We build glass-processing lines and sell them through dealers, who install and service them. They need a six-axis floor robot with a vacuum gripping frame that moves panes between upright racks and a level conveyor.

1. Volume is 400 a year. We aim at a factory cost below €45,000 with the gripper, without the control cabinet.
2. Payload is 210 kg at the tool flange; reach is 2,655 mm from the main axis to the wrist centre. Axis speeds from the floor up are 95, 90, 95, 120, 120 and 190°/s.
3. The wrist carries 1,200 N m about its bending axis and 650 N m about the flange axis, for other grippers.
4. The usual pane is 2,000 x 760 x 8 mm and weighs 30 kg. Panes up to 2,000 x 1,200 mm (48 kg) must be held without changing hoses. With the frame on, the wrist bends at least 80° each way.
5. If air or power fails, the pane stays held for a minute and no axis sinks.
6. The arm serves a full circle, 180° each way, with a hard stop to protect its cables. With the arm raised and pointing forward, its rear swings no wider than 700 mm from the main axis.
7. Positions repeat within ±0.5 mm.
8. The tool face is ISO 9409-1-125-6-M10. Our separate cabinet runs on 400 V three-phase, with 3 kW average draw, and supplies 24 V signals. Shop air is 6 bar.
9. Dealers move it by forklift, with forks of 150 x 60 mm, and bolt it to concrete. It weighs at most 1,800 kg with its gripper. Any motor can be changed on site without dismantling the arm.
10. The hall has glass dust and water mist, at 5 to 40 °C. Neither may reach gears or bearings.

## Design

**What the shoulder has to hold**

Reach fixes the arm. The shoulder axis J2 stands 312 mm ahead of the main axis J1. The lower arm is 1,075 mm long. The forearm runs 1,280 mm forward from a line 225 mm above the elbow. With J2 at its forward limit of 76°, reach is 312 + 1,075 sin 76° + √(1,280² + 225²) = 2,655 mm.

The flange lies 235 mm beyond the wrist centre. At full stretch the payload alone puts 210 × 9.81 × 2.58 = 5.3 kN m on J2, and by my weight estimates the arm adds about 5.9. A 30 N m motor through a 265:1 reducer gives 30 × 265 × 0.8 = 6.4 kN m. A larger motor and reducer could carry all 11 kN m, but would cost more and draw current just to hold still. I add a balancer.

**A spring balancer that fits behind the turret**

The 700 mm rear swing rules out a counterweight on a long tail. A gas cylinder would be compact, but dealers would have to watch its pressure. I choose coil springs in a lying barrel that pivots on the turret and pulls on the lower arm 200 mm from J2.

A single spring of 30 mm wire would give the force at 8 × 33,000 × 222 / (π × 30³) = 690 N/mm², too close to taking a set. Three nested springs of 26, 22 and 16 mm wire share it; the outer one sees about 490 by the same formula (580 with the coil's curvature; fatigue life is still to be worked out). They pull with 14 kN when the arm is upright and 33 kN at full stretch, where 33 kN × 0.2 m returns 6.6 kN m.

The worst case for the motor is therefore about 35° forward with the forearm level. There the payload takes 4.4 kN m and the arm about 4.1, while the balancer returns only 17.6 kN × 126 mm = 2.2. That leaves 6.3 against 6.4.

**Torque and speed, axis by axis**

- J1 lifts no weight. With the arm stretched its inertia is about 3,100 kg m², so the 12,000 N m peak gives 3.9 rad/s² and full speed in 0.43 s.
- J2 turns its motor at 90 × 265 / 6 = 3,975 rpm, just under the 4,000 limit.
- J3 needs about 4.7 kN m with the forearm level. Its motor gives 30 × 249 × 0.8 = 6.0, and I rate it at 5.9.
- J4 and J5 get 9.5 × 80/30 × 70 × 0.8 = 1,420 N m and are rated at 1,400.
- J6 is limited by its reducer to 780 N m.

All six reducers are bought two-stage cycloidal units with their own output bearings. They serve the repeatability and save us six bearing housings. Two motor sizes cover six axes, so a dealer stocks two spares.

The twelve M16 screws between the J2 reducer and the lower arm sit on a 216 mm circle. At the 16,000 N m peak each must resist 16,000 / 0.108 / 12 = 12.3 kN of slip, and the balancer's 33 kN adds 2.8. At a friction of 0.15 that takes about 100 kN of preload; a class 12.9 screw gives about 130.

**A full circle with the cables inside**

A harness outside the turret would sweep the floor through a full turn. I use a hollow J1 reducer, with a fixed pipe of 80 mm bore for the 40 mm harness. A loose turn under the base's deck spreads the twist. The motor stands off centre and drives a 90-tooth gear round the pipe with a 35-tooth pinion.

A fixed stop would take its own width out of the circle. The stop is therefore a dog that swings 26° either way before it jams between the turret and a lobe on the base, about 2.5° beyond 180°.

**Wrist motors behind the elbow**

Motors at the wrist would make it wide and hang three times 10 kg at the end of the forearm. Behind the elbow they help to balance it. Three concentric shafts run through the forearm to J4, J5 and J6. The motors stand 110 mm from the shaft line and 90° apart, so neighbours are 156 mm apart; their 130 mm bodies, turned by 45°, clear each other by 25 mm.

The steel shafts and aluminium forearm expand differently: 1.35 m × 11 × 10⁻⁶ × 20 K = 0.3 mm. Each shaft is held axially at the rear and drives through a sliding spline at the front.

Mitre gears turn the corners. Spiral teeth would run more quietly but need dedicated machines. Straight teeth can be milled, which suits the cost aim.

**Castings, and where iron gives way to aluminium**

Base, turret, lower arm, wrist neck, fork and balancer housing are sand-cast ductile iron. Weldments would need hubs, lugs and a clevis welded on and then the same milling; at 400 a year patterns pay. Sand casting asks for draft, mostly 1.5° here, and 3 mm of stock on most milled faces.

The lower arm is a cored box with 12 mm walls, about 285 mm deep at its waist. Bending there is roughly 7.5 kN m / 880 cm³ = 9 N/mm², so stiffness governs. The forearm is A356, because iron is 2.6 times as dense and J2 has little torque to spare.

Gears are 16MnCr5, hobbed or milled and case-hardened. Most brackets and covers are laser-cut sheet, which needs no tools of its own.

**A frame for two heights of pane**

The frame is slotted aluminium profile, sawn and screwed: 14 rails and 17 cups in four rows. A welded frame would have fewer parts, but a dealer couldn't move its cups. Each row is a vacuum zone of its own. All cups stand on the upper side of their rails; hung below, the lowest row would reach past the usual pane's edge. That pane so covers the three lower rows, and the top one is valved off; the 1,200 mm pane covers all four.

A row of four 76 mm cups would hold about 4 × 3,850 mm² × 0.06 N/mm² = 925 N at −0.6 bar. At a friction of 0.5, two such rows hold 925 N upright against the pane's 298 N. Wet glass gives nearer 0.2 and so 370 N, while a pane swung at full stretch pulls with √(298² + (30 × 3.9 × 3.1)²) = 470 N and would slide. I therefore take 120 mm cups, which use more air. A row of four holds 4 × 10,200 × 0.06 = 2,450 N, so any two rows hold 980 N at 0.2, twice that pull. The 48 kg pane pulls with 470 × 48 / 30 = 750 N, and its four rows hold 17 × 10,200 × 0.06 × 0.2 = 2,080. Latching valves, check valves and a small reservoir in each zone hold the vacuum when air or power stops.

**Floor, forklift and hoses**

At full stretch the arm tips forward with about 13 kN m, while its weight on the 800 mm plate resists with less than 7. The plate therefore has four anchor holes. Four fork pockets at the foot are 188 x 78 mm inside; two more hang on the turret.

Lip seals and O-rings close the gear rooms. Cable and air hoses leave the forearm at a service bracket and cross the wrist in one conduit, clamped either side of each joint.

**Assembly and service**

Base, J1 reducer and turret go together first, then the lower arm, and the forearm with its J3 reducer. The wrist is built on a bench and bolted on; its two inner shafts enter from behind. The balancer goes in with the arm upright, where its force is near its least, while two M12 jack screws hold the springs.

Every motor leaves with its pinion: 111 mm through a 114.3 mm pilot at J1, 64 through 70 at the wrist. The brakes sit in the motors, so the arm must be propped, also against the balancer's lift, before any motor but J1's comes off.

**Check against the brief**

1. Cost: not costed, which must be done before release. Straight mitre gears, two motor sizes, sand castings and a screwed frame serve it.
2. Payload: missed for now by estimate, and to be tested on the weighed arm; estimated weights put J2 at 6.3 of 6.4 kN m, which leaves almost no margin. But the pieces outweigh my booking by 7% (point 9); with its share of that the arm brings J2 to 6.6, so a stronger balancer or drive must be worked out. Reach: met, 2,655 mm. Speeds: met by the ratios; torque at top speed is to be tested.
3. Wrist moments: met by the drives, 1,400 and 780 N m. The J5 reducer's screws clamp through an aluminium cover, and whether they keep their preload at peak torque is to be tested. The 3,500 N m peak needs 22 kN a screw, and so about 315 N/mm² under its head, where 6061 yields at about 275: hardened washers must be added. But 210 kg held 350 mm ahead of the flange asks 7.3 kN m of J2, above its rating, so such a load is missed for now: the stronger J2 must carry it, or the buyer agree that the controller bars the postures beyond 6.4, which is still to be asked.
4. Panes: grip to be tested on wet glass, for both sizes; at a friction of 0.2 any two rows hold 980 N against the usual pane's 470. Bending: met, 95° each way with the frame on.
5. Pane held for a minute, and brakes: to be tested. With only two rows on the usual pane, a leak in the one nearest its centre would leave the other to hold it level: 298 N × 0.3 m = 89 N m would peel it off. With three, any one may leak.
6. Full circle: met. Stop: missed, and to be tested; it has no buffer, and a hit at full speed brings ½ × 3,100 × 1.66² = 4.3 kJ, to which the gears and motor, turning 81 and 208 times as fast as the arm, add about 1.8. The 20 x 44 mm dog shears at about 260 kN; to load it to only half that, the blow needs 6.1 kJ / 130 kN = 47 mm of give: a crushable buffer, to be worked out together with the dog, that lets the cables twist 7° further. The buffer isn't yet in the model that follows, and holds up its release. Rear swing: met, about 600 mm.
7. Repeatability: to be tested. I estimate gear play of 1.2 minutes of arc at the flange.
8. Tool face: met, six M10 on 125 mm. Voltage and air: met, with 400 V motors and 10 bar couplings. Average power: to be tested.
9. Mass: met. I book 1,500 kg without the pane; adding up the pieces gives nearer 1,610. Forks: met, when set 960 mm apart. Motor changes: met. Anchors: not sized yet; their pull, also in a blow on the stop, must be worked out.
10. Sealing: missed at the balancer, whose open 6 mm vents let dust and mist reach the rod guide; they need filters, not yet in the model. The rest is to be tested.

The conduit is the part that will wear. Near the ends of J4 and J6 travel it flexes on a radius of about 40 mm, and only software limits those two axes. That stays open: wider bows or hard stops must be worked out, and the buyer asked what life a replaceable conduit needs.

design.py (build123d, millimetres) builds the pieces and their assembly, and ends with product, the parts list, where each made piece names the folder of its shop programs. Its other words: bodies: what moves as one, the first standing still; joins: how the copies of a body hold; joints: a tree, each at 0 in the pose drawn; loops: pins that close a linkage; couples: gears, screws, belts and cables; followers: pushed along until they touch; springs: their two ends; order: each copy with the way it comes from, and how far; show: about six seconds of the product at work; stands: false if it is held, hung or bolted down; mounted: what a wall, door or bench holds; pushed: stays until it is moved on; yearly: how many are made in a year; spec: the ratings, loads, sizes and flows of such a product; drives: what moves each axis; tools: tool points with their payload; harnesses: wires and cables with their ends, holds and runs, cut to length. Part 1 of 4:

FILE: design.py
"""Six-axis floor robot, 210 kg payload and 2655 reach, with a vacuum frame for glass."""
from collections import defaultdict, namedtuple
from contextlib import contextmanager
from functools import cache
from itertools import groupby
from math import acos, atan2, copysign, cos, degrees, dist, hypot, pi, radians, sin, sqrt, tan

from build123d import *


CUT, COMMON = Mode.SUBTRACT, Mode.INTERSECT
BACKLASH, SPLINE_PLAY = 0.06, 0.03  # off each tooth: 0.12 a mesh, and 1.2 minutes of arc at the tool flange in all

# ---------------------------------------------------------------- how sizes are written
# A feature stands on a plane whose z points out of the metal. Corners are (x, y) or (x, y, radius).
Holes = namedtuple("Holes", "plane at d depth tap sink ream point", defaults=(None, None, False, 140))
Seat = namedtuple("Seat", "plane d depth hole cored fit", defaults=(0, False, True))
Facing = namedtuple("Facing", "plane d hole stock", defaults=(0, 3))
Flat = namedtuple("Flat", "plane length width stock", defaults=(3,))
Keyseat = namedtuple("Keyseat", "plane length width depth")
Groove = namedtuple("Groove", "d start width radius", defaults=(0,))
Bolts = namedtuple("Bolts", "plane at m length grip head", defaults=("Screw",))
Turned = namedtuple("Turned", "start outside inside chamfer", defaults=((), 0.5))  # rows: (diameter, up to z)
Gear = namedtuple("Gear", "module teeth start end thinned", defaults=(BACKLASH,))
Key = namedtuple("Key", "width height length sunk")
Coil = namedtuple("Coil", "wire outer coils free start fitted")
Strip = namedtuple("Strip", "corners thickness width holes notch", defaults=((), None))
Motor = namedtuple("Motor", "square flange stator brake length pilot shaft collar out key seal cap bolts draw socket")
Reducer = namedtuple("Reducer", "d height pilot spigot nose hub back face bore case_bolts hub_bolts")
Socket = namedtuple("Socket", "at length window pitch cable")


def up(z, x=0, y=0):
    return Plane((x, y, z), (1, 0, 0), (0, 0, 1))


def down(z, x=0, y=0):
    return Plane((x, y, z), (1, 0, 0), (0, 0, -1))


def left(y, x=0, z=0):
    return Plane((x, y, z), (1, 0, 0), (0, 1, 0))


def right(y, x=0, z=0):
    return Plane((x, y, z), (1, 0, 0), (0, -1, 0))


def front(x, y=0, z=0):
    return Plane((x, y, z), (0, 1, 0), (1, 0, 0))


def back(x, y=0, z=0):
    return Plane((x, y, z), (0, 1, 0), (-1, 0, 0))


def turned_by(plane, angle):
    return Plane(plane.location * Rot(0, 0, angle))


def polar(r, angle):
    return r * cos(radians(angle)), r * sin(radians(angle))


def circle(d, count, first=None):
    return [polar(d / 2, (180 / count if first is None else first) + 360 * k / count) for k in range(count)]


def four(x, y):
    return [(x, y), (-x, y), (-x, -y), (x, -y)]


def box(x0, x1, y0, y1, r=0):
    return [(x0, y0, r), (x1, y0, r), (x1, y1, r), (x0, y1, r)]


def octagon(flats, r=0):
    return [(*p, r) for p in circle(flats / cos(pi / 8), 8)]


def on(plane, feature):
    """A unit's feature, as it lies once the unit stands on that plane."""
    return feature._replace(plane=Plane(plane.location * feature.plane.location))


def tapped(plane, at, m, depth):
    return Holes(plane, at, TAP_DRILL[m], depth + 2 * PITCH[m], tap=(m, depth))


def threads_for(bolts, through=0):
    return tapped(bolts.plane, bolts.at, bolts.m, (through or bolts.length - bolts.grip) + 2 * PITCH[bolts.m])


def clearance_for(bolts, thickness=0):
    top = thickness or bolts.grip
    sink = (COUNTERBORE[bolts.m], top - bolts.grip) if top > bolts.grip else None
    if bolts.head == "Countersunk screw":
        sink = (2.24 * bolts.m, 0)
    return Holes(bolts.plane.offset(top), bolts.at, CLEARANCE[bolts.m], top + 1, sink=sink)


def grease_hole(plane, depth):
    return tapped(plane, [(0, 0)], GREASE_PLUG[0], GREASE_PLUG[1] + 3)._replace(depth=depth)


def nipple_hole(plane, depth):
    return tapped(plane, [(0, 0)], 6, 8)._replace(depth=depth)


def zero_hole(plane):
    """A gauge's pins enter one on each side of a joint only where that axis stands at zero"""
    return Holes(plane, [(0, 0)], 6, 8, ream=True, point=118)


def dowel_slot(plane, spot, d, depth):
    """It points at the plane's origin, so that the dowel's distance from there needn't be exact"""
    return Keyseat(turned_by(Plane(plane.location * Pos(*spot)), degrees(atan2(spot[1], spot[0]))), d + 4, d, depth)


def about(x, z, angle, plane):
    """The plane, carried forward from upright round the level axis through x, z."""
    return Plane(Pos(x, 0, z) * Rot(0, angle, 0) * plane.location)


def stops(lug, travel):
    """Where a lug's two flanks get to just beyond the range: the angle from upright, and which way."""
    return [(lug[1] + travel[1] + OVERRUN, 1), (lug[0] + travel[0] - OVERRUN, -1)]


def buffer_seats(x, y, z, radius, ends):
    return [about(x, z, angle, (back if way > 0 else front)(way * BUFFER[2], y, radius)) for angle, way in ends]


def clamp_bolts(plane, size, riser=0):
    return Bolts(plane, [(0, s * (size / 2 + 11)) for s in (1, -1)], 6, 16 + riser, 6 + riser)


# ---------------------------------------------------------------- standards
PITCH = {3: 0.5, 4: 0.7, 5: 0.8, 6: 1, 8: 1.25, 10: 1.5, 12: 1.75, 16: 2, 20: 2.5, 24: 3}
TAP_DRILL = {3: 2.5, 4: 3.3, 5: 4.2, 6: 5, 8: 6.8, 10: 8.5, 12: 10.2, 16: 14, 20: 17.5, 24: 21}
CLEARANCE = {3: 3.2, 4: 4.5, 5: 5.5, 6: 6.6, 8: 9, 10: 11, 12: 13.5, 16: 17.5, 20: 24}
COUNTERBORE = {6: 11, 8: 14, 10: 17.5, 12: 20, 16: 26, 20: 33}
HEAD = {3: 5.5, 4: 7, 5: 8.5, 6: 10, 8: 13, 10: 16, 12: 18, 16: 24, 20: 30}  # cap screws are class 12.9; all threads get locking compound
KEY_6, KEY_8, KEY_10 = Key(6, 6, 20, 3.5), Key(8, 7, 25, 4), Key(10, 8, 50, 5)  # DIN 6885 A
LOW_KEY = Key(6, 4, 18, 2.5)  # DIN 6885-3, for thin tubes; it backs up a press fit
BEARINGS = {"6822": (110, 140, 16), "6010": (50, 80, 16), "6808": (40, 52, 7), "6907": (35, 55, 10), "6906": (30, 47, 9), "6904": (20, 37, 9),
            "3211": (55, 100, 33.3), "3206": (30, 62, 23.8), "22208": (40, 80, 23)}
BUNDLES = TRUNK, BRANCH, TWIG, CONDUIT = 40, 34, 18, 23  # the harness across
STOCK, DRAFT, LEAD_IN, EDGE_BREAK, RUN, BEND = 3, 1.5, 0.8, 0.5, 0.1, 3
PILOT_PLAY = 0.15  # in the large milled seats
GREASE_PLUG, SEALING_PLUG = (8, 10), (6, 8)  # diameter and length
SHIM, SHIMS = 0.5, {28: 20, 45: 35, 62: 50, 100: 80}  # DIN 988, outside: bore; chosen at assembly to set each mitre gear's depth
BUFFER, BUFFER_BOLTS, OVERRUN = (40, 80, 20), Bolts(up(0), [(0, 25), (0, -25)], 6, 16, 4), 3  # degrees from the end of a range to its stop

# ---------------------------------------------------------------- axes
PLATE = 32
J2_X, J2_Z, LOWER_ARM, ELBOW_RISE, FOREARM, WRIST = 312, 670, 1075, 225, 1280, 235
J6_POSE = 30

# ---------------------------------------------------------------- motors and reducers
MAIN_MOTOR = Motor(174, 18, 190, 240, 275, 114.3, 35, 10, 70, KEY_10, 125, 100, Bolts(down(0), circle(200, 4), 12, 40, 18), 10, 26)
WRIST_MOTOR = Motor(130, 14, 120, 158, 188, 110, 24, 6, 38, KEY_8, 115, 76, Bolts(down(0), circle(145, 4), 8, 25, 14), 8, 20)
J1_COVERED, J1_DOWELS = (17, 18, 19, 22, 23), circle(350, 2, 165)  # of 24 places for screws, five lie under the pinion and the buttress
J1_REDUCER = Reducer(510, 37, 440, 75, (440, 42), 400, -73, 60, [(160.1, 19.9), (170.2, 40.1), (160.1, 60)],
                     Bolts(up(0), circle(478, 16), 12, 45, 24), Bolts(up(60), [spot for k, spot in enumerate(circle(350, 24)) if k not in J1_COVERED], 16, 80, 52))
J2_REDUCER = Reducer(384, 78, 310, 15, (330, 84), 290, -13, 96, [(58, 18), (42, 64)],
                     Bolts(up(0), circle(350, 16), 12, 90, 65), Bolts(up(96), circle(216, 12), 16, 50, 24))
J3_REDUCER = Reducer(366, 60, 296, 12, (310, 64), 270, -10, 74, [(58, 18), (42, 64)],
                     Bolts(up(0), [spot for k, spot in enumerate(circle(332, 16)) if k % 8], 12, 70, 46), Bolts(up(74), circle(216, 12), 16, 50, 24))
J4_REDUCER = Reducer(244, 30, 200, 20, (210, 60), 184, -18, 67, [(70.1, 9.9), (78.2, 30.1), (70.1, 67)],
                     Bolts(up(0), circle(227, 12), 8, 40, 21), Bolts(up(67), circle(162, 10), 10, 45, 26))
J5_REDUCER = Reducer(238, 22, 186, 30, (176, 35), 150, -36, 30, [(68, -6), (60.1, 4.9), (68.2, 20.1), (60.1, 30)],
                     Bolts(up(0), circle(214, 10), 8, 50, 34), Bolts(up(-36), [polar(62, a) for a in range(-120, 121, 20)], 10, 70, 55))
J6_REDUCER = Reducer(190, 30, 150, 13, (150, 36), 128, -11, 40, [(38, -3), (32.1, 4.9), (40.2, 18.1), (32.1, 26)],
                     Bolts(up(0), circle(170, 8), 8, 35, 21), Bolts(up(40), circle(102, 12, 15), 10, 25, 9))
REDUCER_RATIO = {"J1": 81, "J2": 265, "J3": 249, "J4": 70, "J5": 70, "J6": 45}
INPUT_GEAR = Turned(-50, [(56, 16), (40, 50)], [(35, 12), (11, 50)])
MOTOR_BACK = 60  # from a main reducer's seat to its motor's

# ---------------------------------------------------------------- floor plate and base
PLATE_SIDE, FLOOR_CHAMFER = 800, 1
FOOT_X, FOOT_Y, FOOT, SOLE, DRUM, BASE_TOP, DECK = 348, 326, 40, 22, 280, 265, 135
J1_SEAT = up(225)
FEET = four(FOOT_X - 111, FOOT_Y - 81)
BOX_BACK, BOX_FRONT, BOX_Y, BOX_TOP = -480, -368, 305, 205
BASE_BOLTS = Bolts(up(0), [(315, 205), (315, -205), (-155, 296), (-155, -296), *four(205, 288)], 20, 50, 20)
ANCHOR_HOLES = Holes(up(0), [(x, y) for x in (200, -368) for y in (366, -366)], 22, PLATE + 1)
POCKET, POCKET_WALL, POCKET_RADIUS = (125, 200, 90), 6, 12
POCKET_X, POCKET_Y, POCKET_FOOT, POCKET_STEP = 300, 480, 25, 30  # two pockets bear the whole robot at 2 g
POCKET_FOOT_OUTLINE = [(-62, -190, 4), (-40, -212, 4), (40, -212, 4), (62, -190, 4), (62, 60, 4), (-62, 60, 4)]
POCKET_BOLTS = Bolts(up(0), [(-24, -177), (24, -177)], 16, 50, POCKET_FOOT, "Countersunk screw")
POCKET_SEATS = [turned_by(up(POCKET_STEP, x, y), 0 if y > 0 else 180) for x, y in four(POCKET_X, POCKET_Y)]
CABLE_PIPE = Turned(-5, [(99.96, 0), (140, 8), (90, 230)], [(80, 230)], 1)
PIPE_BOLTS = Bolts(up(0), circle(122, 4), 6, 16, 8)
PANEL_SEAT = Plane((BOX_BACK, 0, 103), (0, -1, 0), (-1, 0, 0))
PANEL, PANEL_OUTLINE = 5, box(-300, 300, -99, 99, 8)
PANEL_BOLTS = Bolts(up(0), four(270, 88) + four(60, 88), 6, 12, PANEL, "Button screw")
SOCKETS = {"power": Socket((-110, 20), 120, 112, 130, 32),  # heavy-duty housings, sizes 24 B and 10 B
           "encoder": Socket((-176, 25), 73, 65, 83, 20), "tool": Socket((-25, 25), 73, 65, 83, 20)}
SOCKET_WIDTH, SOCKET_WINDOW, SOCKET_HEIGHT, SOCKET_FLANGE = 43, 35, 28, 3.5
SOCKET_BOLTS = {name: Bolts(up(0), four(16, socket.pitch / 2), 4, 8, SOCKET_FLANGE) for name, socket in SOCKETS.items()}
AIR_PORTS = [(268, -18), (234, -12)]
BATTERY_AT, BATTERY_WINDOW = (110, 10), (150, 76)
BATTERY_BOLTS = Bolts(up(0), [(84, 0), (-84, 0)], 5, 12, 7)
BOARD, BOARD_AT, SPACER = (60, 44), (-245, -20), 10
BOARD_BOLTS = Bolts(up(0), four(26, 18), 3, 6, 1.6)
TRUNK_SEAT = right(45, -292, 90)  # the harness's first clamp rides on a bracket that is screwed on through the panel's opening
TRUNK_BOLTS, TRUNK_CLAMP = Bolts(back(0, 50, 45), [(0, 25), (0, -25)], 8, 20, 4), right(-2, 87, 45)
TRUNK_BRACKET = Strip([(-2, 66), (-2, 0), (105, 0)], 4, 90, [clearance_for(TRUNK_BOLTS)])
TRUNK_TAPS = threads_for(clamp_bolts(TRUNK_CLAMP, TRUNK), TRUNK_BRACKET.thickness)
J1_ZERO = Rot(0, 0, 60)
LOCK_WASHER, EARTH_LUG = (6.4, 11, 0.7), 0.8  # DIN 6797 A
EARTH_BOLT = Bolts(back(BOX_FRONT - 18, 258, 150), [(0, 0)], 6, 8, LOCK_WASHER[2] + EARTH_LUG)  # on a bare spot
BASE_GREASE = [grease_hole(left(DRUM - 1, 0, 152), 22)]
BASE_TOOLING = Holes(up(SOLE), [(330, 145), (330, -145), (-110, 314), (-110, -314), (110, 314)], 6, SOLE)  # holds it on the machine
BASE_CUTS = [
    *[Flat(down(0, *foot), 226, 166) for foot in FEET], Flat(down(SOLE + 1, 0, FOOT_Y + 14), 110, 30, SOLE),  # the feet and the gate
    Facing(up(BASE_TOP), 580, 500), Flat(up(BASE_TOP, 345), 170, 260),
    Seat(up(BASE_TOP), 516, 40, 430, True, False), Seat(J1_SEAT, J1_REDUCER.pilot + PILOT_PLAY, 20, J1_REDUCER.pilot, True),
    Facing(up(DECK), 156, 90), Seat(up(DECK), 100, 6, 90),
    clearance_for(BASE_BOLTS, FOOT), threads_for(on(J1_SEAT, J1_REDUCER.case_bolts)), threads_for(on(up(DECK), PIPE_BOLTS))]
BASE_JIG = [threads_for(on(PANEL_SEAT, PANEL_BOLTS)), threads_for(on(TRUNK_SEAT, TRUNK_BOLTS)), threads_for(EARTH_BOLT), *BASE_GREASE,
            *[threads_for(on(seat, POCKET_BOLTS), POCKET_STEP + STOCK) for seat in POCKET_SEATS], zero_hole(Plane(J1_ZERO * front(DRUM - 3.55, 0, BASE_TOP - 15).location))]

# ---------------------------------------------------------------- J1 gears
CENTRE_GEAR, CENTRE_TEETH = Turned(-4, [(109.97, 0), (276, 28), (116, 34), (110, 50)], [(96, 50)]), Gear(3, 90, 0, 28)
CENTRE_GEAR_Z = 71  # above the reducer's seat
CENTRE_BOLTS = Bolts(up(0), circle(136, 6), 8, 30, 19)
J1_PINION, J1_PINION_TEETH = Turned(10, [(56, 114), (111, 145)], [(35, 74), (44, 145)]), Gear(3, 35, 114, 145)
J1_MOTOR_ANGLE = 276
J1_MOTOR_AT = polar(CENTRE_TEETH.module * (CENTRE_TEETH.teeth + J1_PINION_TEETH.teeth) / 2, J1_MOTOR_ANGLE)

# ---------------------------------------------------------------- balancer
PIVOT_X, BALANCER_Y, PIVOT_Z = -325, 185, 675
CRANK, CRANK_ANGLE = 200, 187  # the rod's pin on the lower arm
EYE = polar(CRANK, CRANK_ANGLE)
ROD_REACH = dist((PIVOT_X, PIVOT_Z), (J2_X + EYE[0], J2_Z + EYE[1]))
BALANCER_TILT = degrees(atan2(PIVOT_Z - J2_Z - EYE[1], J2_X + EYE[0] - PIVOT_X))
BARREL, BARREL_BORE, BARREL_BACK, BARREL_FRONT, COLLAR, TRUNNION = 284, 262, -205, 325, 300, 166
END_PLATE, END_STEP, END_SPIGOT = 26, 4, 267.9
END_BOLTS = Bolts(up(0), circle(296, 8), 12, 35, 14)
WIPER = (40, 48, 4)
GUIDE = Turned(-110, [(59.97, 0), (100, 12)], [(40.05, 8), (WIPER[1], 12)])
GUIDE_BOLTS, GUIDE_NIPPLE = Bolts(up(0), circle(82, 4), 6, 25, 12, "Countersunk screw"), front(50, 0, 5)
CAP, CAP_BOLTS = 130, Bolts(up(0), circle(110, 4), 6, 12, 3, "Button screw")
JACK_HOLES = tapped(back(BARREL_BACK), circle(110, 2, 0), 12, 32)  # under the cap: two screws hold the springs while the eye is pinned
SPRING_FITTED, ROD_NUT = 465, 24
SPRINGS = {"Balancer spring": Coil(26, 252, 8, 610, 0, SPRING_FITTED),  # nested: 123 N a mm in all, from 14 to 33 kN, at 580 N a mm2
           "Balancer spring middle": Coil(22, 194, 9.5, 545, 8, 460),  # left-handed
           "Balancer spring inner": Coil(16, 144, 13.5, 560, 16, 455)}
SPRING_END = BARREL_FRONT - SPRING_FITTED
SPRING_PLATE = Turned(-20, [(240, 0), *[(coil.outer - 2 * coil.wire - 2, coil.start + 8) for coil in SPRINGS.values()]], [(24.5, 0), (40.1, 24)], 1)
SPRING_SEATS = [Facing(down(coil.start + coil.fitted - SPRING_FITTED), coil.outer + 2, 0, END_STEP) for coil in SPRINGS.values()]
EYE_OUTER, EYE_WIDTH, EYE_SHANK = 104, 40, 72
EYE_OUTLINE = [(EYE_OUTER / 2, -EYE_OUTER / 2, 51), (EYE_OUTER / 2, EYE_OUTER / 2, 51), (-24, EYE_OUTER / 2, 51), (-EYE_SHANK, 20, 4),
               (-EYE_SHANK, -20, 4), (-24, -EYE_OUTER / 2, 51)]
ROD_LENGTH = round(ROD_REACH - EYE_SHANK - SPRING_END, 1)
ROD = Turned(-46, [(24, 0), (40, ROD_LENGTH), (24, ROD_LENGTH + 31)], (), 1.5)
ROD_RELIEF = Groove(19.6, ROD_LENGTH, 6)  # DIN 76 B: the eye is drawn up to the shoulder
TOMMY_HOLE = Holes(front(20, 0, 40), [(0, 0)], 12, 41)
BUSH = Turned(-32, [(46.06, 0), (58, 2)], [(40.1, 2)])  # pressed in, it closes to 40.05 and ends 3 short of the barrel's bore
TRUNNION_PIN = Turned(-88, [(39.98, -54.7), (49.98, 0), (96, 12)], (), 1)
PIN_GROOVE = Groove(38, -73, 4)
PIN_GREASE = [nipple_hole(up(12), 68), Holes(about(PIN_GROOVE.d / 2, PIN_GROOVE.start + PIN_GROOVE.width / 2, 135, up(3)), [(0, 0)], 3, 30)]
EYE_PIN = Turned(-110, [(39.99, -44.5), (49.98, 0), (96, 12)], (), 1)
EYE_SPACER, EYE_SPACER_AT = Turned(0, [(50.05, 44)], [(40.1, 44)]), -111.5  # pressed in, it closes to a sliding fit on the pin
PIN_BOLTS = Bolts(up(0), circle(74, 3, 0), 8, 20, 4)
TRUNNION_SEATS = [left(TRUNNION), right(-TRUNNION)]
BARREL_CUTS = [
    Facing(front(BARREL_FRONT), 330, 252), Seat(front(BARREL_FRONT), END_SPIGOT + 0.1, 6, 256, True), threads_for(on(front(BARREL_FRONT), END_BOLTS)),
    *[cut for seat in TRUNNION_SEATS for cut in (Facing(seat, 100, 0, 5), Seat(seat, 46, 39))]]
BARREL_JIG = [threads_for(on(back(BARREL_BACK), CAP_BOLTS)), JACK_HOLES]
END_PLATE_VENTS = Holes(up(END_PLATE), circle(107, 4), 6, END_PLATE + END_STEP + 1)
END_PLATE_CUTS = [*SPRING_SEATS, Seat(up(END_PLATE), 60, END_PLATE + END_STEP + 0.5),
                  clearance_for(END_BOLTS, END_PLATE), threads_for(on(up(END_PLATE), GUIDE_BOLTS))]
EYE_CUTS = [Seat(up(EYE_WIDTH / 2), 72, EYE_WIDTH + 1, fit=False), Seat(up(EYE_WIDTH / 2), 79.96, 31.5, 72), tapped(back(-EYE_SHANK), [(0, 0)], 24, 40)]

# ---------------------------------------------------------------- turret
TURRET_FOOT, TURRET_DISC, TURRET_DECK, TURRET_BOSS, PLATFORM, BEAM = 280, 268, 355, 366, 316, 30
CHEEK, CHEEK_RADIUS, GUARD, GUARD_RADIUS, EAR = 45, 205, 124, 165, 57
J2_SEAT = left(0, J2_X, J2_Z)
J1_MOTOR_SEAT, J2_MOTOR_SEAT = down(440, *J1_MOTOR_AT), J2_SEAT.offset(-MOTOR_BACK)
EAR_SEATS = [left(BALANCER_Y + 223, PIVOT_X, PIVOT_Z), right(BALANCER_Y - 223, PIVOT_X, PIVOT_Z)]
J2_RANGE, J2_LUG = (-60, 76), (27, 39)  # the lug's flanks, from upright
J2_STOPS = stops(J2_LUG, J2_RANGE)
J2_BUFFER_SEATS = buffer_seats(J2_X, 31, J2_Z, 250, J2_STOPS)
TAIL, TAIL_FRONT, TAIL_TOP, TAIL_WALL = -372, -258, 460, 12  # the box girder that ties the balancer's ears together
DOG, DOG_WIDTH, DOG_LENGTH, DOG_SWING = 20, 44, 205, 26  # it hangs on the tail and swings to either side, so that J1 has its full turn
DOG_SEAT, DOG_SCREW = back(TAIL, 0, 430), Turned(-31, [(16, -9), (19.98, 20.8), (30, 35)])
DOG_OUTLINE, DOG_HOLE = box(-DOG_WIDTH / 2, DOG_WIDTH / 2, -26, DOG_LENGTH, 6), Holes(up(DOG), [(0, 0)], 20.2, DOG + 1)
HANGER, HANGER_OUTLINE, HANGER_RISE = 20, box(-40, 40, -22, 116, 6), 86
HANGER_SEATS = [right(-262, x, 304) for x in (-140, 154)]
HANGER_BOLTS = Bolts(up(0), [(-21, 0), (21, 0)], 16, 50, HANGER)
TURRET_CLAMPS = [turned_by(up(392, *polar(120, 135)), 135), up(PLATFORM, -30, 400), turned_by(right(-6 - BEAM, 20, 622), 30)]
TURRET_NIPPLES = [up(TURRET_DECK, 40, 105), right(-MOTOR_BACK, J2_X + 110, J2_Z + 20)]
TURRET_GREASE = [grease_hole(right(-MOTOR_BACK, J2_X + 20, J2_Z - 110), 44)]
TURRET_TOOLING = [Holes(down(TURRET_FOOT), [(150, -185), (-205, 145), (222, -105), (60, -235), (-360, -430), (-110, -430), (-300, 85), (-235, -70)], 6, 38),
                  Holes(right(-CHEEK, J2_X, J2_Z), [(-520, 20), (-260, 120), (-240, -60)], 6, 44), Holes(right(-20, J2_X, J2_Z), [(184, -154)], 6, 74),
                  Holes(right(-MOTOR_BACK - STOCK, J2_X, J2_Z), MAIN_MOTOR.bolts.at, 6, 44)]
J1_SEAL_SEAT = down(350)
TURRET_HUB_HOLES = clearance_for(on(J1_SEAT, J1_REDUCER.hub_bolts), TURRET_DECK - TURRET_FOOT - 5)
TURRET_CUTS = [
    Seat(down(TURRET_FOOT), J1_REDUCER.hub + PILOT_PLAY, 5, 280, True),
    *[dowel_slot(down(TURRET_FOOT + 5), (x, -y), 12, 33) for x, y in J1_DOWELS],  # the spigot centres the turret, and the dowels clock it
    Seat(down(330), 140.03, 16, 120, True), Seat(down(346), 126, 4, 94, True, False), Seat(J1_SEAL_SEAT, 110, 8, 94),
    Flat(up(440, *J1_MOTOR_AT), 180, 180), Seat(up(440, *J1_MOTOR_AT), MAIN_MOTOR.pilot, 22, MAIN_MOTOR.pilot, True),
    threads_for(on(J1_MOTOR_SEAT, MAIN_MOTOR.bolts)),
    Facing(J2_SEAT, 390, 300), Seat(J2_SEAT, J2_REDUCER.pilot + PILOT_PLAY, 17, 290, True), threads_for(on(J2_SEAT, J2_REDUCER.case_bolts)),
    Facing(right(-MOTOR_BACK, J2_X, J2_Z), 256, 104), Seat(right(-MOTOR_BACK, J2_X, J2_Z), MAIN_MOTOR.pilot, 12, 100, True),
    threads_for(on(J2_MOTOR_SEAT, MAIN_MOTOR.bolts)),
    *[cut for seat in EAR_SEATS for cut in (Facing(seat, 120, 40), Seat(seat, 50, 52, 50, True), threads_for(on(seat, PIN_BOLTS)))],
    *[cut for seat in HANGER_SEATS for cut in (Flat(Plane(seat.location * Pos(0, 6)), 98, 86, 21), threads_for(on(seat, HANGER_BOLTS)))]]
TURRET_JIG = [
    *[threads_for(on(seat, BUFFER_BOLTS)) for seat in J2_BUFFER_SEATS], Holes(DOG_SEAT, [(0, 0)], 20, 9, point=118), tapped(DOG_SEAT, [(0, 0)], 16, 35),
    *[threads_for(clamp_bolts(seat, size)) for seat, size in zip(TURRET_CLAMPS, BUNDLES)],
    *[nipple_hole(seat, 44) for seat in TURRET_NIPPLES], *TURRET_GREASE, tapped(up(774), [(-177, -12), (-132, -12)], 10, 15),  # for the user's equipment
    zero_hole(Plane(J1_ZERO * front(TURRET_DISC, 0, TURRET_FOOT + 13).location)), zero_hole(about(J2_X, J2_Z, sum(J2_LUG) / 2, up(CHEEK_RADIUS, 0, -20)))]

# ---------------------------------------------------------------- lower arm, about J2
ARM_SIDE = [(233, -215, 210), (233, LOWER_ARM + 200, 200), (-190, LOWER_ARM + 200, 185), (-190, LOWER_ARM - 90, 180),
            (-52, LOWER_ARM - 260, 250), (-48, 270, 250), (-197, 85, 180), (-197, -215, 195)]  # x, z
ARM_FRONT = [(93, -300), (262, -300), (262, -70, 100), (366, 150, 100), (366, 900, 200), (300, 1110, 200), (300, 1400),
             (163, 1400), (163, 720, 600), (93, 410, 600)]  # y, z
ARM_PARTING, ARM_WALL, ARM_EDGE, ARM_OUTER, ARM_FLANGE = 200, 12, 12, 366, 246
ARM_HUBS = [(0, 90, 258, J2_REDUCER), (LOWER_ARM, 160, 295, J3_REDUCER)]  # z, inner face, cover's seat
ARM_COVER, ARM_COVER_BOLTS = 286, Bolts(up(0), circle(270, 6, 0), 6, 12, 3, "Button screw")
ARM_WINDOWS, ARM_CABLE_X = (365, 700), 90
ARM_CLAMPS = [Plane((ARM_CABLE_X, ARM_OUTER, z), (0, 0, 1), (0, 1, 0)) for z in (215, 850)]
EYE_PIN_SEAT = left(BALANCER_Y + 56, *EYE)
J3_RANGE, J3_LUG = (-79, 180), (137, 148)
ARM_JIG = [zero_hole(about(0, 0, sum(J2_LUG) / 2, up(296, 0, 62))), zero_hole(about(0, LOWER_ARM, sum(J3_LUG) / 2, up(274, 0, 140)))]
ARM_TOOLING = [Holes(left(face + 33, 0, z), [(80, 0), (-80, 0)], 6, 36) for z, face, _, _ in ARM_HUBS]
ARM_CUTS = [
    *[cut for z, face, seat, unit in ARM_HUBS for cut in (
        Facing(right(face, 0, z), 350, unit.hub - 10), Seat(right(face, 0, z), unit.hub + PILOT_PLAY, 6, 180, True),
        Facing(left(seat, 0, z), 292, ARM_FLANGE), Facing(left(face + 30, 0, z), ARM_FLANGE, 180),
        clearance_for(unit.hub_bolts._replace(plane=left(face + 6, 0, z))), threads_for(on(left(seat, 0, z), ARM_COVER_BOLTS)))],
    Facing(EYE_PIN_SEAT, 102, 40), Seat(EYE_PIN_SEAT, 50, 114, 50, True),
    threads_for(on(EYE_PIN_SEAT, PIN_BOLTS)), *[threads_for(clamp_bolts(seat, BRANCH), ARM_WALL + 2) for seat in ARM_CLAMPS]]

# ---------------------------------------------------------------- forearm, about the J4 line above J3
TUBE, TUBE_FLAT, TUBE_WALL, GEAR_FACE, NOSE, SIDE, ELBOW_BACK = 125, 113, 14, -152, 973, 148, 50
WEB_SIDE = [(-150, -40), (-185, -200, 100), (-185, -380, 160), (75, -380, 170), (240, -192, 500), (490, -70, 700), (680, -52), (680, -40)]  # x, z
WEB_FRONT = [(-SIDE, 0), (-SIDE, -104), (-58, -312, 20), (ELBOW_BACK, -335, 20), (ELBOW_BACK, -430), (95, -430), (95, 0)]  # y, z
ELBOW_PLAN = [(-200, -SIDE), (295, -SIDE, 10), (305, -132, 10), (335, -132, 20), (365, -TUBE_FLAT, 60), (700, -TUBE_FLAT), (700, 150), (-200, 150)]
J3_SEAT, J4_SEAT = left(92, 0, -ELBOW_RISE), front(NOSE)
J3_MOTOR_SEAT = J3_SEAT.offset(-MOTOR_BACK)
MOTOR_PLATE = 20
HOOD = [(-232, -196), (-232, 60), (-83, 214), (18, 214), (102, 130), (102, -196)]  # y, z inside the wrist motors' cover
MOTOR_PLATE_OUTLINE = [(*corner, 6) for corner in HOOD[:-1]] + [(102, -104, 6), (84, -124, 30), (84, -196, 6)]  # clears the J3 reducer
PLATE_BOLTS = Bolts(back(GEAR_FACE), [(y, s * z) for y, z in ((84, 72), (-80, 80), (-132, 70)) for s in (1, -1)], 8, 30, 11)
PLATE_DOWELS = [(58, 108), (-58, -110)]
WHEEL_TEETH, PINION_TEETH, WRIST_MODULE = 80, 30, 2
WRIST_ANGLES, WRIST_CLOCKS = {"J4": 90, "J5": 180, "J6": 270}, {"J4": 135, "J5": 45, "J6": 135}
WRIST_MOTOR_AT = {axis: polar(WRIST_MODULE * (WHEEL_TEETH + PINION_TEETH) / 2, a) for axis, a in WRIST_ANGLES.items()}
WRIST_MOTOR_SEATS = {axis: turned_by(front(GEAR_FACE - MOTOR_PLATE, *WRIST_MOTOR_AT[axis]), a) for axis, a in WRIST_CLOCKS.items()}
WHEELS = {"J4": Turned(-101, [(164, -85), (70, -68), (58, -66)], [(54.98, -91), (46, -88), (50, -66)]),  # a tube butts on the lip in its wheel
          "J5": Turned(-132, [(62, -125), (164, -109), (52, -103), (42, -101)], [(51.99, -125), (48, -124), (30, -122), (35, -101)]),
          "J6": Turned(-152, [(26, -149), (164, -133), (44, -132), (39.99, -125)], [(20, -125)])}
END_PLAY = 0.3  # the wheels and their four bearings stand as one stack between the shoulders in forearm and motor plate
WHEEL_FACES = {"J4": -101, "J5": -125, "J6": -149}
WHEEL_WIDTH = 16
PINION_ENDS = {axis: x + WHEEL_WIDTH + 1 - GEAR_FACE + MOTOR_PLATE for axis, x in WHEEL_FACES.items()}
PINIONS = {axis: Turned(6, [(40, end - WHEEL_WIDTH - 2), (64, end)], [(24, end)]) for axis, end in PINION_ENDS.items()}
Shaft = namedtuple("Shaft", "d bore start end seat journal key spline")
SHAFTS = {"J4": Shaft(50, 39, -88, NOSE - 5, -66, -50, -76, 44),
          "J5": Shaft(35, 24, -122, FOREARM - 50, -101, -86, -111, 44),
          "J6": Shaft(20, 0, -161, FOREARM - 21, -125, 20, -139, 25)}
SPLINE_MODULE, SPLINE_DEPTH, SPLINE_MOUTH, HOB_ROOM = 1, 1.5, 4.5, 14  # involute splines; a cone leads each chamfered end into its hub
NEEDLES, NEEDLES_X = (20, 26, 16), -6  # in the J5 tube: they raise the J6 shaft's whirling speed to 2200 rpm, against 1425 at most
CIRCLIP, CIRCLIP_GROOVE = (19, 22.4, 0.79), Groove(19, SHAFTS["J6"].seat, 1)  # the J6 wheel is pressed up to it
J4_SEAL, J4_SEAL_SEAT = (70, 90, 8), front(NOSE - 36)  # in the wall that closes the J4 reducer's grease room
J4_RING, J4_RING_GROOVE = 45, Groove(45.6, NOSE - 71, 4, 1)  # an O-ring on the J4 shaft keeps the wrist's grease from running out through the spline
J3_STOPS, J3_MARK = stops(J3_LUG, J3_RANGE), 205
J3_BUFFER_SEATS = buffer_seats(0, 136, -ELBOW_RISE, 236, J3_STOPS)
EYEBOLT_SEATS = [up(TUBE - 7, x, -20) for x in (22, 236)]  # DIN 580 M20
BRACKET_SEAT = Plane((240, TUBE_FLAT, 27), (1, 0, 0), (0, 0, 1))
BRACKET_BOLTS = Bolts(left(0, -38, 50), [(0, 32), (0, -32)], 8, 20, 4)
BRACKET_CLAMP = back(-2, 128, 55)
CABLE_BRACKET = Strip([(-60, 2), (0, 2), (0, 150)], 4, 100, [clearance_for(BRACKET_BOLTS)])
BRACKET_TAPS = threads_for(clamp_bolts(BRACKET_CLAMP, BRANCH), CABLE_BRACKET.thickness)
SERVICE_SEAT = up(-48, 620, TUBE_FLAT)  # the gripper's lead unplugs here
SERVICE_BOLTS, SERVICE_PORTS = Bolts(left(0, -30, 48), [(0, 15), (0, -15)], 6, 12, 3, "Button screw"), [front(1.5, 26, 48 + z) for z in (0, -31, 31)]
SERVICE_BRACKET = Strip([(-42, 1.5), (0, 1.5), (0, 44)], 3, 96, [clearance_for(SERVICE_BOLTS), *[Holes(plane, [(0, 0)], 16.5, 4) for plane in SERVICE_PORTS]])
FOREARM_CLAMPS = {"elbow": (left(TUBE_FLAT, 112, 82), BRANCH), "forearm": (left(TUBE_FLAT, 380, 0), TWIG), "nose": (left(TUBE_FLAT, 850, 0), CONDUIT)}
CHANNEL_Y, CHANNEL_Z = -120, -110
J3_NIPPLE, J4_NIPPLE = right(ELBOW_BACK, 112, -ELBOW_RISE), Plane(Rot(30, 0, 0) * left(TUBE, NOSE - 29).location)
FOREARM_GREASE = [grease_hole(right(ELBOW_BACK, -108, -ELBOW_RISE - 56), 26), grease_hole(down(-TUBE, NOSE - 29), 36),
                  *[grease_hole(left(TUBE_FLAT, -132, z), 42) for z in (45, -45)]]
WALL_SPOTS = circle(140, 5, 0)
FOREARM_TOOLING = [Holes(back(-66), WALL_SPOTS, 6, 28), Holes(back(GEAR_FACE - STOCK), [(-40, -172), (5, -173)], 6, 28),
                   Holes(right(ELBOW_BACK, 0, -ELBOW_RISE), [polar(166, a) for a in (202.5, 247.5, 292.5)], 6, 47), Holes(J4_SEAL_SEAT, WALL_SPOTS, 6, 15)]
FOREARM_CUTS = [
    Flat(back(GEAR_FACE, -32), 296, 394), Seat(back(-66), 79.98, 16, 66, True), threads_for(PLATE_BOLTS),
    Holes(back(GEAR_FACE), PLATE_DOWELS, 8, 14, ream=True),
    Facing(J4_SEAT, 300, 180), Seat(J4_SEAT, J4_REDUCER.pilot, 22, 180, True), threads_for(on(J4_SEAT, J4_REDUCER.case_bolts)),
    Seat(J4_SEAL_SEAT, J4_SEAL[1], J4_SEAL[2], 78, True),
    Facing(J3_SEAT, 372, 286), Seat(J3_SEAT, J3_REDUCER.pilot + PILOT_PLAY, 14, 276, True), threads_for(on(J3_SEAT, J3_REDUCER.case_bolts)),
    Flat(right(32, 0, -ELBOW_RISE), 186, 186), Seat(right(32, 0, -ELBOW_RISE), MAIN_MOTOR.pilot, 12, 100, True),
    threads_for(on(J3_MOTOR_SEAT, MAIN_MOTOR.bolts)), threads_for(on(BRACKET_SEAT, BRACKET_BOLTS)),
    *[threads_for(clamp_bolts(*clamp)) for clamp in FOREARM_CLAMPS.values()], threads_for(on(SERVICE_SEAT, SERVICE_BOLTS), TUBE_WALL), nipple_hole(J3_NIPPLE, 26),
    *[Flat(about(0, -ELBOW_RISE, angle, left(TUBE_FLAT + 2, way * (BUFFER[2] - 12), 238)), 24, 110, 42) for angle, way in J3_STOPS]]
FOREARM_JIG = [*FOREARM_GREASE, nipple_hole(J4_NIPPLE, 36), *[threads_for(on(seat, BUFFER_BOLTS)) for seat in J3_BUFFER_SEATS],
               zero_hole(about(0, -ELBOW_RISE, sum(J3_LUG) / 2, up(J3_MARK, 0, 74))), zero_hole(down(-TUBE, NOSE - 11)), *[tapped(seat, [(0, 0)], 20, 35) for seat in EYEBOLT_SEATS],
               tapped(up(TUBE + 6), [(x, y) for x in (370, 455) for y in (-35, 35)], 10, 12)]  # for the user's equipment
MOTOR_PLATE_CUTS = [
    *[cut for axis, at in WRIST_MOTOR_AT.items() for cut in (
        Seat(back(GEAR_FACE - MOTOR_PLATE, *at), 70, MOTOR_PLATE + 0.5, fit=False), Seat(back(GEAR_FACE - MOTOR_PLATE, *at), WRIST_MOTOR.pilot, 6, 70),
        threads_for(on(WRIST_MOTOR_SEATS[axis], WRIST_MOTOR.bolts)))],
    Seat(back(GEAR_FACE - MOTOR_PLATE, CHANNEL_Y - 3, CHANNEL_Z - 3), 56, MOTOR_PLATE + 0.5),
    clearance_for(PLATE_BOLTS, MOTOR_PLATE), Seat(front(GEAR_FACE), 30, 11, fit=False), Seat(front(GEAR_FACE), 36.99, 9 + END_PLAY, 30),
    Holes(front(GEAR_FACE), [(y, -z) for y, z in PLATE_DOWELS[:1]], 8, 12, ream=True), *[dowel_slot(front(GEAR_FACE), (y, -z), 8, 12) for y, z in PLATE_DOWELS[1:]]]

# ---------------------------------------------------------------- motor covers: the middle of the sheet, seen from the motor's shaft
COVER = 1.5
COVER_HALF = 90 + COVER / 2
COVER_BOLTS = {side: Bolts((left if side > 0 else right)(90 * side), [(0, side * z) for z in (140, 175)], 6, 10, COVER, "Button screw") for side in (1, -1)}
COVER_SPANS = {"J1": (-298, -22), "J2": (-295, -68), "J3": (-279, -36), "Wrist": (-364, GEAR_FACE)}
COVER_SIDES = {"J1": [-1], "J2": [1], "J3": [1, -1]}
STEPPED = [(COVER_HALF, 90), (COVER_HALF, -COVER_HALF), (-COVER_HALF, -COVER_HALF), (-COVER_HALF, -28), (-198, -28)]
CHAMFERED = [(-190, 25), (-COVER_HALF, 25), (-COVER_HALF, COVER_HALF), (64, COVER_HALF), (COVER_HALF, 64), (COVER_HALF, 0)]  # one half
HOOD_BOLTS = [Bolts(right(HOOD[0][0], GEAR_FACE - 10), [(0, z) for z in (-150, 20)], 6, 10, COVER, "Button screw"),
              Bolts(left(HOOD[-1][0], GEAR_FACE - 10), [(0, -z) for z in (100, 45)], 6, 10, COVER, "Button screw")]
HOOD_SKIRT, HOOD_OPEN = -220, 25

# ---------------------------------------------------------------- wrist, about its centre
NECK, KNUCKLE, NECK_FACE, NECK_FLANGE, NECK_PADS = 61, 72, NOSE + 63 - FOREARM, 30, 104
RING, LAY, CASE_HALF, CASE_IN, CASE_OUT = 120, 126, 74, 97, 137
J5_SEAT, J6_SEAT = right(-100), front(WRIST - 60)
CAP_SEATS = [left(93), left(93, LAY)]
BEARING_CAP, BEARING_CAP_BOLTS = Turned(0, [(90, 12)], [(62.05, 1.8 + SHIM), (54, 12)]), Bolts(up(0), circle(76, 3), 6, 16, 5.5)
SLEEVE = Turned(NECK_FACE + 4, [(99.9, -88.3)], [(90, -88.3)])
BACKING_RING = (50, 62, 3)  # DIN 988 S: the abutment of a 3206, in a bore that its gear has to pass
CARTRIDGE_CUTS = [Seat(up(0), 58.5, 45, 58.5, True, False), Seat(up(0), 62, 22 + SHIM + BACKING_RING[2], 58, True), threads_for(BEARING_CAP_BOLTS)]
MITRE_MODULE = 3
Mitre = namedtuple("Mitre", "teeth width toe heel hub bore")
LARGE_MITRE = Mitre(30, 16, 36, 53, [(66, 55), (55.02, 94)], [(46.98, 45), (41, 48), (35 - 2 * SPLINE_DEPTH, 94)])
SMALL_MITRE = Mitre(18, 11, 20, 33, [(35, 36), (30.01, 46)], [(20 - 2 * SPLINE_DEPTH, 46)])
MITRE_SHAFT = Mitre(18, 11, 20, 33, [(38, 71), (30.01, 94), (24.98, 122)], [])
MITRE_SHAFT_KEY = 109
SIDE_GEAR, SIDE_TEETH = Turned(94.8, [(38, 107), (130, 123)], [(25, 123)]), Gear(2, 63, 107, 123)
ROUND_COVER = Turned(22, [(238, 34), (194, 50)], (), 1)
SIDE_COVER = box(-CASE_HALF, LAY + CASE_HALF, -CASE_HALF, CASE_HALF, 16)
SIDE_COVER_BOLTS = Bolts(up(0), [(x, z) for x in (-62, LAY / 2, LAY + 62) for z in (62, -62)], 6, 12, 3, "Button screw")
TOOL_FLANGE = Turned(37, [(59.97, 40), (160, 60)], [(30, 52), (80, 60)], 1)  # ISO 9409-1-125-6-M10
TOOL_BOLTS, TOOL_DOWEL = Bolts(up(0), circle(125, 6, 0), 10, 35, 19), [polar(62.5, 90)]
TOOL_ZERO = zero_hole(right(-80, 0, 48))
NECK_GREASE = [grease_hole(plane, 27) for plane in (up(KNUCKLE), down(-KNUCKLE))]
RISER, RISER_SEAT = (25, 60, 44), left(NECK_PADS - 1, NECK_FACE + NECK_FLANGE / 2)  # it carries the conduit's clamp out past the fork
RISER_BOLTS = clamp_bolts(up(0), CONDUIT, RISER[2])
RISER_HOLES = clearance_for(RISER_BOLTS, RISER[2])
FORK_BRACKET_SEAT = front(LAY - 55, CASE_OUT, -CASE_HALF)  # under the side gears; it holds the conduit between J5 and J6
FORK_BRACKET_BOLTS, FORK_CLAMP = Bolts(right(0, -22, 55), [(0, 45), (0, -45)], 6, 12, 4, "Button screw"), turned_by(front(15, CASE_HALF, 55), 90)
FORK_BRACKET = Strip([(-34, -2), (13, -2), (13, CASE_HALF + 36)], 4, 110, [clearance_for(FORK_BRACKET_BOLTS)])
FORK_BRACKET_TAPS = threads_for(clamp_bolts(FORK_CLAMP, CONDUIT), FORK_BRACKET.thickness)
NECK_JIG = [*NECK_GREASE, zero_hole(down(-100, NECK_FACE + NECK_FLANGE / 2)), threads_for(on(RISER_SEAT, RISER_BOLTS))]
FORK_NIPPLE, FORK_GREASE = down(-CASE_HALF, LAY / 2, 113), [grease_hole(right(-100, LAY + 14), 72)]  # in at the side gears, out beside the J6 reducer
FORK_JIG = [nipple_hole(FORK_NIPPLE, 54), *FORK_GREASE, zero_hole(down(-95, 158)), threads_for(on(FORK_BRACKET_SEAT, FORK_BRACKET_BOLTS))]
NECK_CORE, MITRE_ROOM = 95, 101  # the large mitre gear runs in a cored recess
MITRE_BORE = Seat(back(-58), 95, 12, 90, True)  # the bearing's shoulder, which that gear passes
NECK_CUTS = [
    Facing(back(NECK_FACE), 210, 90), Seat(back(NECK_FACE), J4_REDUCER.hub, 4, 90), Seat(back(NECK_FACE + 4), 100, SHIM - 55 - NECK_FACE - 4, 94, True),
    Facing(front(NECK_FACE + NECK_FLANGE), 210, 142), MITRE_BORE,
    Holes(back(NECK_FACE + 4), J4_REDUCER.hub_bolts.at, CLEARANCE[10], NECK_FLANGE),
    Facing(right(-64), 150, 88), Seat(right(-64), 98, 12, 98, True), threads_for(on(J5_SEAT, J5_REDUCER.hub_bolts)),
    Facing(CAP_SEATS[0], 100, 50), *[on(CAP_SEATS[0], cut) for cut in CARTRIDGE_CUTS],
    Flat(RISER_SEAT, 46, 72, 5)]  # the last takes the gate off
FORK_CUTS = [
    Flat(right(-100, 27), 304, 248, 4), Seat(J5_SEAT, J5_REDUCER.pilot, 33, J5_REDUCER.pilot, True), threads_for(on(J5_SEAT, J5_REDUCER.case_bolts), 33),
    Flat(left(CASE_OUT, LAY / 2), LAY + 156, 156), Seat(left(105), 110, 9, 110, True),
    Seat(left(105, LAY), 92, 12, 50, True, False), *[on(CAP_SEATS[1], cut) for cut in CARTRIDGE_CUTS], threads_for(on(left(CASE_OUT), SIDE_COVER_BOLTS)),
    Facing(J6_SEAT, 192, 140), Seat(J6_SEAT, J6_REDUCER.pilot, 14, 60, True), threads_for(on(J6_SEAT, J6_REDUCER.case_bolts))]

# ---------------------------------------------------------------- vacuum frame, about the flange: x along it, z toward the pane
PROFILE, FRAME_BACK = 45, 30  # slotted profile 45 x 90, slot 10
FRAME_LENGTH, FRAME_WIDTH, CROSS_X = 1590, 1050, 170
FRAME_MIDDLE = FRAME_BACK + PROFILE
END_X, OUTER_Y = (FRAME_LENGTH - PROFILE) / 2, (FRAME_WIDTH - PROFILE) / 2
BAY_Y = OUTER_Y - 200
INNER_ROWS, SHORT_ROWS = (BAY_Y, 0, -BAY_Y), (CROSS_X, -CROSS_X)  # the cross rails and the two short rails frame an open square
RAILS = {"End rail": FRAME_WIDTH, "Long rail": 2 * END_X - PROFILE, "Cross rail": 2 * OUTER_Y - PROFILE,
         "Bay rail": END_X - CROSS_X - PROFILE, "Short rail": 2 * CROSS_X - PROFILE}
T_SLOT = [(5, 0), (5, 4), (11.5, 4), (11.5, 8), (6, 14)]  # half width, depth
CORES = [(PROFILE / 2, 0), (-PROFILE / 2, 0)]
RAIL_BOLTS = Bolts(up(0), CORES, 12, 60, 31)
CUP_COLUMNS, CUP_ROWS = (-720, -220, 220, 720), (OUTER_Y, *INNER_ROWS)
CUPS = [(x, y) for y in CUP_ROWS for x in sorted(CUP_COLUMNS + ((0,) if y == OUTER_Y else ()))]
CUP, CUP_FACE, CUP_RISE, CUP_TAB = 120, 203, 25, 120
NUT_BOLTS = Bolts(up(0), CORES, 8, 16, 4, "Button screw")
CUP_BRACKET = Strip([(-36, 2), (CUP_TAB - FRAME_MIDDLE - 2, 2), (CUP_TAB - FRAME_MIDDLE - 2, 40)], NUT_BOLTS.grip, 40,
                    [clearance_for(on(left(0, 0, 20), NUT_BOLTS)), Holes(front(CUP_TAB - FRAME_MIDDLE, CUP_RISE, 20), [(0, 0)], 12.5, 5)])
ADAPTER_HALF, ADAPTER_RIM, ADAPTER_HUB, ADAPTER_PILOT = CROSS_X + PROFILE / 2, 18, 184, 5  # the plate closes the square from behind

ADAPTER, ADAPTER_BACK = box(-ADAPTER_HALF, ADAPTER_HALF, -ADAPTER_HALF, ADAPTER_HALF, 10), FRAME_BACK - ADAPTER_RIM
ADAPTER_NUTS = [*[turned_by(down(FRAME_BACK, *spot), 90) for spot in four(CROSS_X, 140)], *[down(FRAME_BACK, 0, y) for y in SHORT_ROWS]]
ADAPTER_BOLTS = [Bolts(plane, CORES, 8, 30, ADAPTER_RIM, "Countersunk screw") for plane in ADAPTER_NUTS]
ADAPTER_CLAMP = turned_by(front(ADAPTER_HALF, 75, ADAPTER_BACK + ADAPTER_RIM / 2), 90)
ADAPTER_CUTS = [Seat(down(-ADAPTER_PILOT), TOOL_FLANGE.outside[-1][0] + PILOT_PLAY, ADAPTER_PILOT), Holes(down(0), [(x, -y) for x, y in TOOL_DOWEL], 10, 13, ream=True),
                clearance_for(TOOL_BOLTS, FRAME_BACK)]
ADAPTER_JIG = [*map(clearance_for, ADAPTER_BOLTS), threads_for(clamp_bolts(ADAPTER_CLAMP, CONDUIT))]
GUSSET, GUSSET_FOOT, GUSSET_WALL = 86, 7, 4
GUSSET_BOLTS = [Bolts(plane, [(55, z) for z, _ in CORES], 8, 20, GUSSET_FOOT, "Button screw") for plane in (left(0), front(0))]
MANIFOLD, MANIFOLD_X, EJECTOR, EJECTOR_AT = (180, 42, 40), 490, (150, 44, 56), (420, INNER_ROWS[0])
BLOCK_BOLTS = Bolts(up(0), CORES, 8, 25, 12)
PANE, PANE_Y = (2000, 760, 8), 50


# ---------------------------------------------------------------- sketches and features
def outline(plane, corners):
    """A face through these corners, each rounded by its radius."""
    spots, ends = [Vector(c[0], c[1]) for c in corners], []
    for k, (p, corner) in enumerate(zip(spots, corners)):
        a, b = (spots[k - 1] - p).normalized(), (spots[(k + 1) % len(spots)] - p).normalized()
        r, half = corner[2] if len(corner) > 2 else 0, acos(max(-1, min(1, a.dot(b)))) / 2
        ends.append([p + a * (r / tan(half)), p + (a + b).normalized() * (r / sin(half) - r), p + b * (r / tan(half))] if r else [p])
    edges = []
    for before, here in zip(ends[-1:] + ends, ends):
        if (before[-1] - here[0]).length > 1e-6:
            edges.append(Edge.make_line(before[-1], here[0]))
        if len(here) == 3:
            edges.append(Edge.make_three_point_arc(*here))
    face = Face(Wire(edges))
    return plane * (face if face.normal_at().Z > 0 else -face)


def disc(plane, d):
    return plane * Face(Wire.make_circle(d / 2))


def pad(plane, corners, amount, taper=0, mode=Mode.ADD):
    extrude(outline(plane, corners), amount, taper=taper, mode=mode)


def boss(plane, d, amount, mode=Mode.ADD):
    extrude(disc(plane, d), amount, mode=mode)


def spin(plane, corners, mode=Mode.ADD):
    """Revolves corners (radius, height) about the plane's z."""
    revolve(outline(Plane(plane.location * Plane.XZ.location), corners), Axis(plane.origin, plane.z_dir), mode=mode)


def drafted(corners, y0, y1, parting=0):
    """A side view (x, z) drawn out both ways from the parting, with draft."""
    pad(right(parting), corners, parting - y0, DRAFT)
    pad(left(parting), [(c[0], -c[1], *c[2:]) for c in corners], y1 - parting, DRAFT)


def contour(start, rows, chamfer, way=1):
    """(radius, z) along stepped diameters, the outer corners chamfered; way is -1 in a bore."""
    points, z = [], start
    for k, (d, end) in enumerate(rows):
        for at, inward, other in ((z, 1, k - 1), (end, -1, k + 1)):
            step = way * (d - rows[other][0]) / 2 if 0 <= other < len(rows) else 2 * chamfer
            c = min(chamfer, step / 2)
            points += [(d / 2 - way * c, at), (d / 2, at + inward * c)][::inward] if c > 0.1 else [(d / 2, at)]
        z = end
    return points


def contours(shape):
    """The outside and the inside of a turned piece."""
    outer, inner = contour(shape.start, shape.outside, shape.chamfer), contour(shape.start, shape.inside, shape.chamfer, -1)
    if inner and inner[-1][1] < outer[-1][1]:
        inner[-2:] = [(inner[-2][0], inner[-1][1]), (0, inner[-1][1]), (0, outer[-1][1])]
    return outer, inner or [(0, shape.start), (0, outer[-1][1])]


def turn(shape, mode=Mode.ADD):
    outer, inner = contours(shape)
    spin(up(0), outer + inner[::-1], mode)


def cutters(cut):
    """The room that a machined feature takes out."""
    def spun(points, at=((0, 0),)):
        solid = Solid.revolve(outline(Plane.XZ, points), 360, Axis.Z)
        return [cut.plane.location * Pos(*p) * solid for p in at]

    if isinstance(cut, Flat):
        return [Solid.extrude(outline(cut.plane, box(-cut.length / 2, cut.length / 2, -cut.width / 2, cut.width / 2, 10)), cut.plane.z_dir * (cut.stock + 1))]
    if isinstance(cut, Keyseat):
        slot = box(-cut.length / 2, cut.length / 2, -cut.width / 2, cut.width / 2, cut.width / 2)
        return [Solid.extrude(outline(cut.plane.offset(1), slot), cut.plane.z_dir * -(cut.depth + 1))]
    r = cut.d / 2
    if isinstance(cut, Groove):
        return [Solid.revolve(outline(Plane.XZ, box(r, r + 10, cut.start, cut.start + cut.width, cut.radius)), 360, Axis.Z)]
    if isinstance(cut, Facing):
        return spun(box(cut.hole / 2, r, 0, cut.stock + 1))
    if isinstance(cut, Seat):
        mouth = [(r + LEAD_IN, 0), (r, -LEAD_IN)] if cut.fit else [(r, 0)]
        return spun([(0, 0), *mouth, (r, -cut.depth), (0, -cut.depth)])
    wall = [(r, -cut.depth), (0, -cut.depth - r / tan(radians(cut.point / 2)))]
    if cut.tap:
        wall = [(cut.tap[0] / 2, -cut.tap[1]), (r, -cut.tap[1])] + wall
    r = wall[0][0]
    if not cut.sink:
        return spun([(0, 1), (r, 1), *wall], cut.at)
    wide, deep = cut.sink[0] / 2, cut.sink[1]
    return spun([(0, 1), (wide, 1), (wide, -deep), (r, -deep if deep else r - wide), *wall], cut.at)


def machine(*cuts):
    for cut in cuts:
        add(cutters(cut), mode=CUT)


def keyseat(d, middle, key):
    return Keyseat(Plane((d / 2, 0, middle), (0, 0, 1), (1, 0, 0)), key.length, key.width, key.sunk)


def keyway_top(d, key):
    return d / 2 + key.height - key.sunk + 0.3


def keyway(d, key, start, end):
    pad(up(start), box(0, keyway_top(d, key), -key.width / 2, key.width / 2), end - start, mode=CUT)


def half_tooth(module, teeth, r, thinned=BACKLASH):
    """Half the angle that a 20 degree involute tooth takes at radius r."""
    base, involute = module * teeth / 2 * cos(radians(20)), lambda a: tan(a) - a
    return degrees((pi / 2 - thinned / module) / teeth + involute(radians(20)) - involute(acos(min(1, base / r))))


def cut_teeth(gear):
    """Spur teeth, one of them on +x."""
    pitch = gear.module * gear.teeth / 2
    root, tip = pitch - 1.25 * gear.module, pitch + 1.1 * gear.module
    foot = max(root, pitch * cos(radians(20)))
    flank = [polar(r, 180 / gear.teeth - half_tooth(gear.module, gear.teeth, r, gear.thinned)) for r in (root, foot, (foot + tip) / 2, tip)]
    other = [(x, -y) for x, y in flank]
    edges = [Edge.make_three_point_arc(*side[1:]) for side in (flank, other)] + [Edge.make_line(flank[k], other[k]) for k in (0, -1)]
    edges += [Edge.make_line(*side[:2]) for side in (flank, other) if foot > root]
    gap = Solid.extrude(up(gear.start) * Face(Wire.combine(edges)[0]), (0, 0, gear.end - gear.start))
    add([Rot(0, 0, (k + 0.5) * 360 / gear.teeth) * gap for k in range(gear.teeth)], mode=CUT)


def spline(d, start, end):
    return Gear(SPLINE_MODULE, round(d / SPLINE_MODULE) - 2, start, end, SPLINE_PLAY)


def spline_section(d):
    """The hole that takes a splined shaft of this diameter."""
    teeth, edges = spline(d, 0, 0).teeth, []
    flank = [(r, half_tooth(SPLINE_MODULE, teeth, r, 0)) for r in (d / 2 - SPLINE_DEPTH - 0.04, d / 2 - 0.7, d / 2 + 0.2)]
    sides = [[polar(r, 360 * k / teeth - s * half) for r, half in flank[::s]] for k in range(teeth) for s in (1, -1)]
    for before, side in zip(sides[-1:] + sides, sides):
        edges += [Edge.make_line(before[-1], side[0]), Edge.make_three_point_arc(*side)]
    return Face(Wire(edges))


def mitre_point(gear, height, scale=1):
    """(radius, z) of a point that high above the pitch cone; the apex is the origin, and scale 1 the heel."""
    pitch = MITRE_MODULE * gear.teeth / 2
    return (pitch + height / sqrt(2)) * scale, (pitch - height / sqrt(2)) * scale


def mitre_toe(gear):
    return 1 - gear.width / (MITRE_MODULE * gear.teeth / sqrt(2))


def mitre_flank(gear):
    """One flank of the gap on +x, at the heel, from root to tip."""
    teeth, points = gear.teeth * sqrt(2), []
    pitch = MITRE_MODULE * teeth / 2
    for height in (-1.3, -0.6, -0.1, 0.5, 1.2):
        r = pitch + height * MITRE_MODULE
        along, across = polar(r, 180 / teeth - half_tooth(MITRE_MODULE, teeth, r))
        x, z = mitre_point(gear, along - pitch)
        points.append(Vector(x, across, z))
    return points


def mitre_contours(gear):
    toe_tip, heel_tip, heel_root = mitre_point(gear, MITRE_MODULE, mitre_toe(gear)), mitre_point(gear, MITRE_MODULE), mitre_point(gear, -1.6 * MITRE_MODULE)
    rim = (heel_tip[0] - 0.3, heel_tip[1] * (1 - 0.3 / heel_tip[0])), (heel_tip[0] - 0.3, heel_tip[1] + 0.3)
    face = (toe_tip[0] * gear.toe / toe_tip[1], gear.toe)
    hub = contour(gear.heel, gear.hub, 0.5)
    outer = [face, *rim, heel_root, (heel_root[0], gear.heel), (hub[1][0], gear.heel), *hub[2:]]
    if not gear.bore:
        return outer, [(0, gear.toe), (0, outer[-1][1])]
    d, end = gear.bore[-1]
    return outer, [*contour(gear.toe, gear.bore, 0.5, -1)[:-2], (d / 2, end - SPLINE_MOUTH), (d / 2 + SPLINE_MOUTH - 0.5, end)]
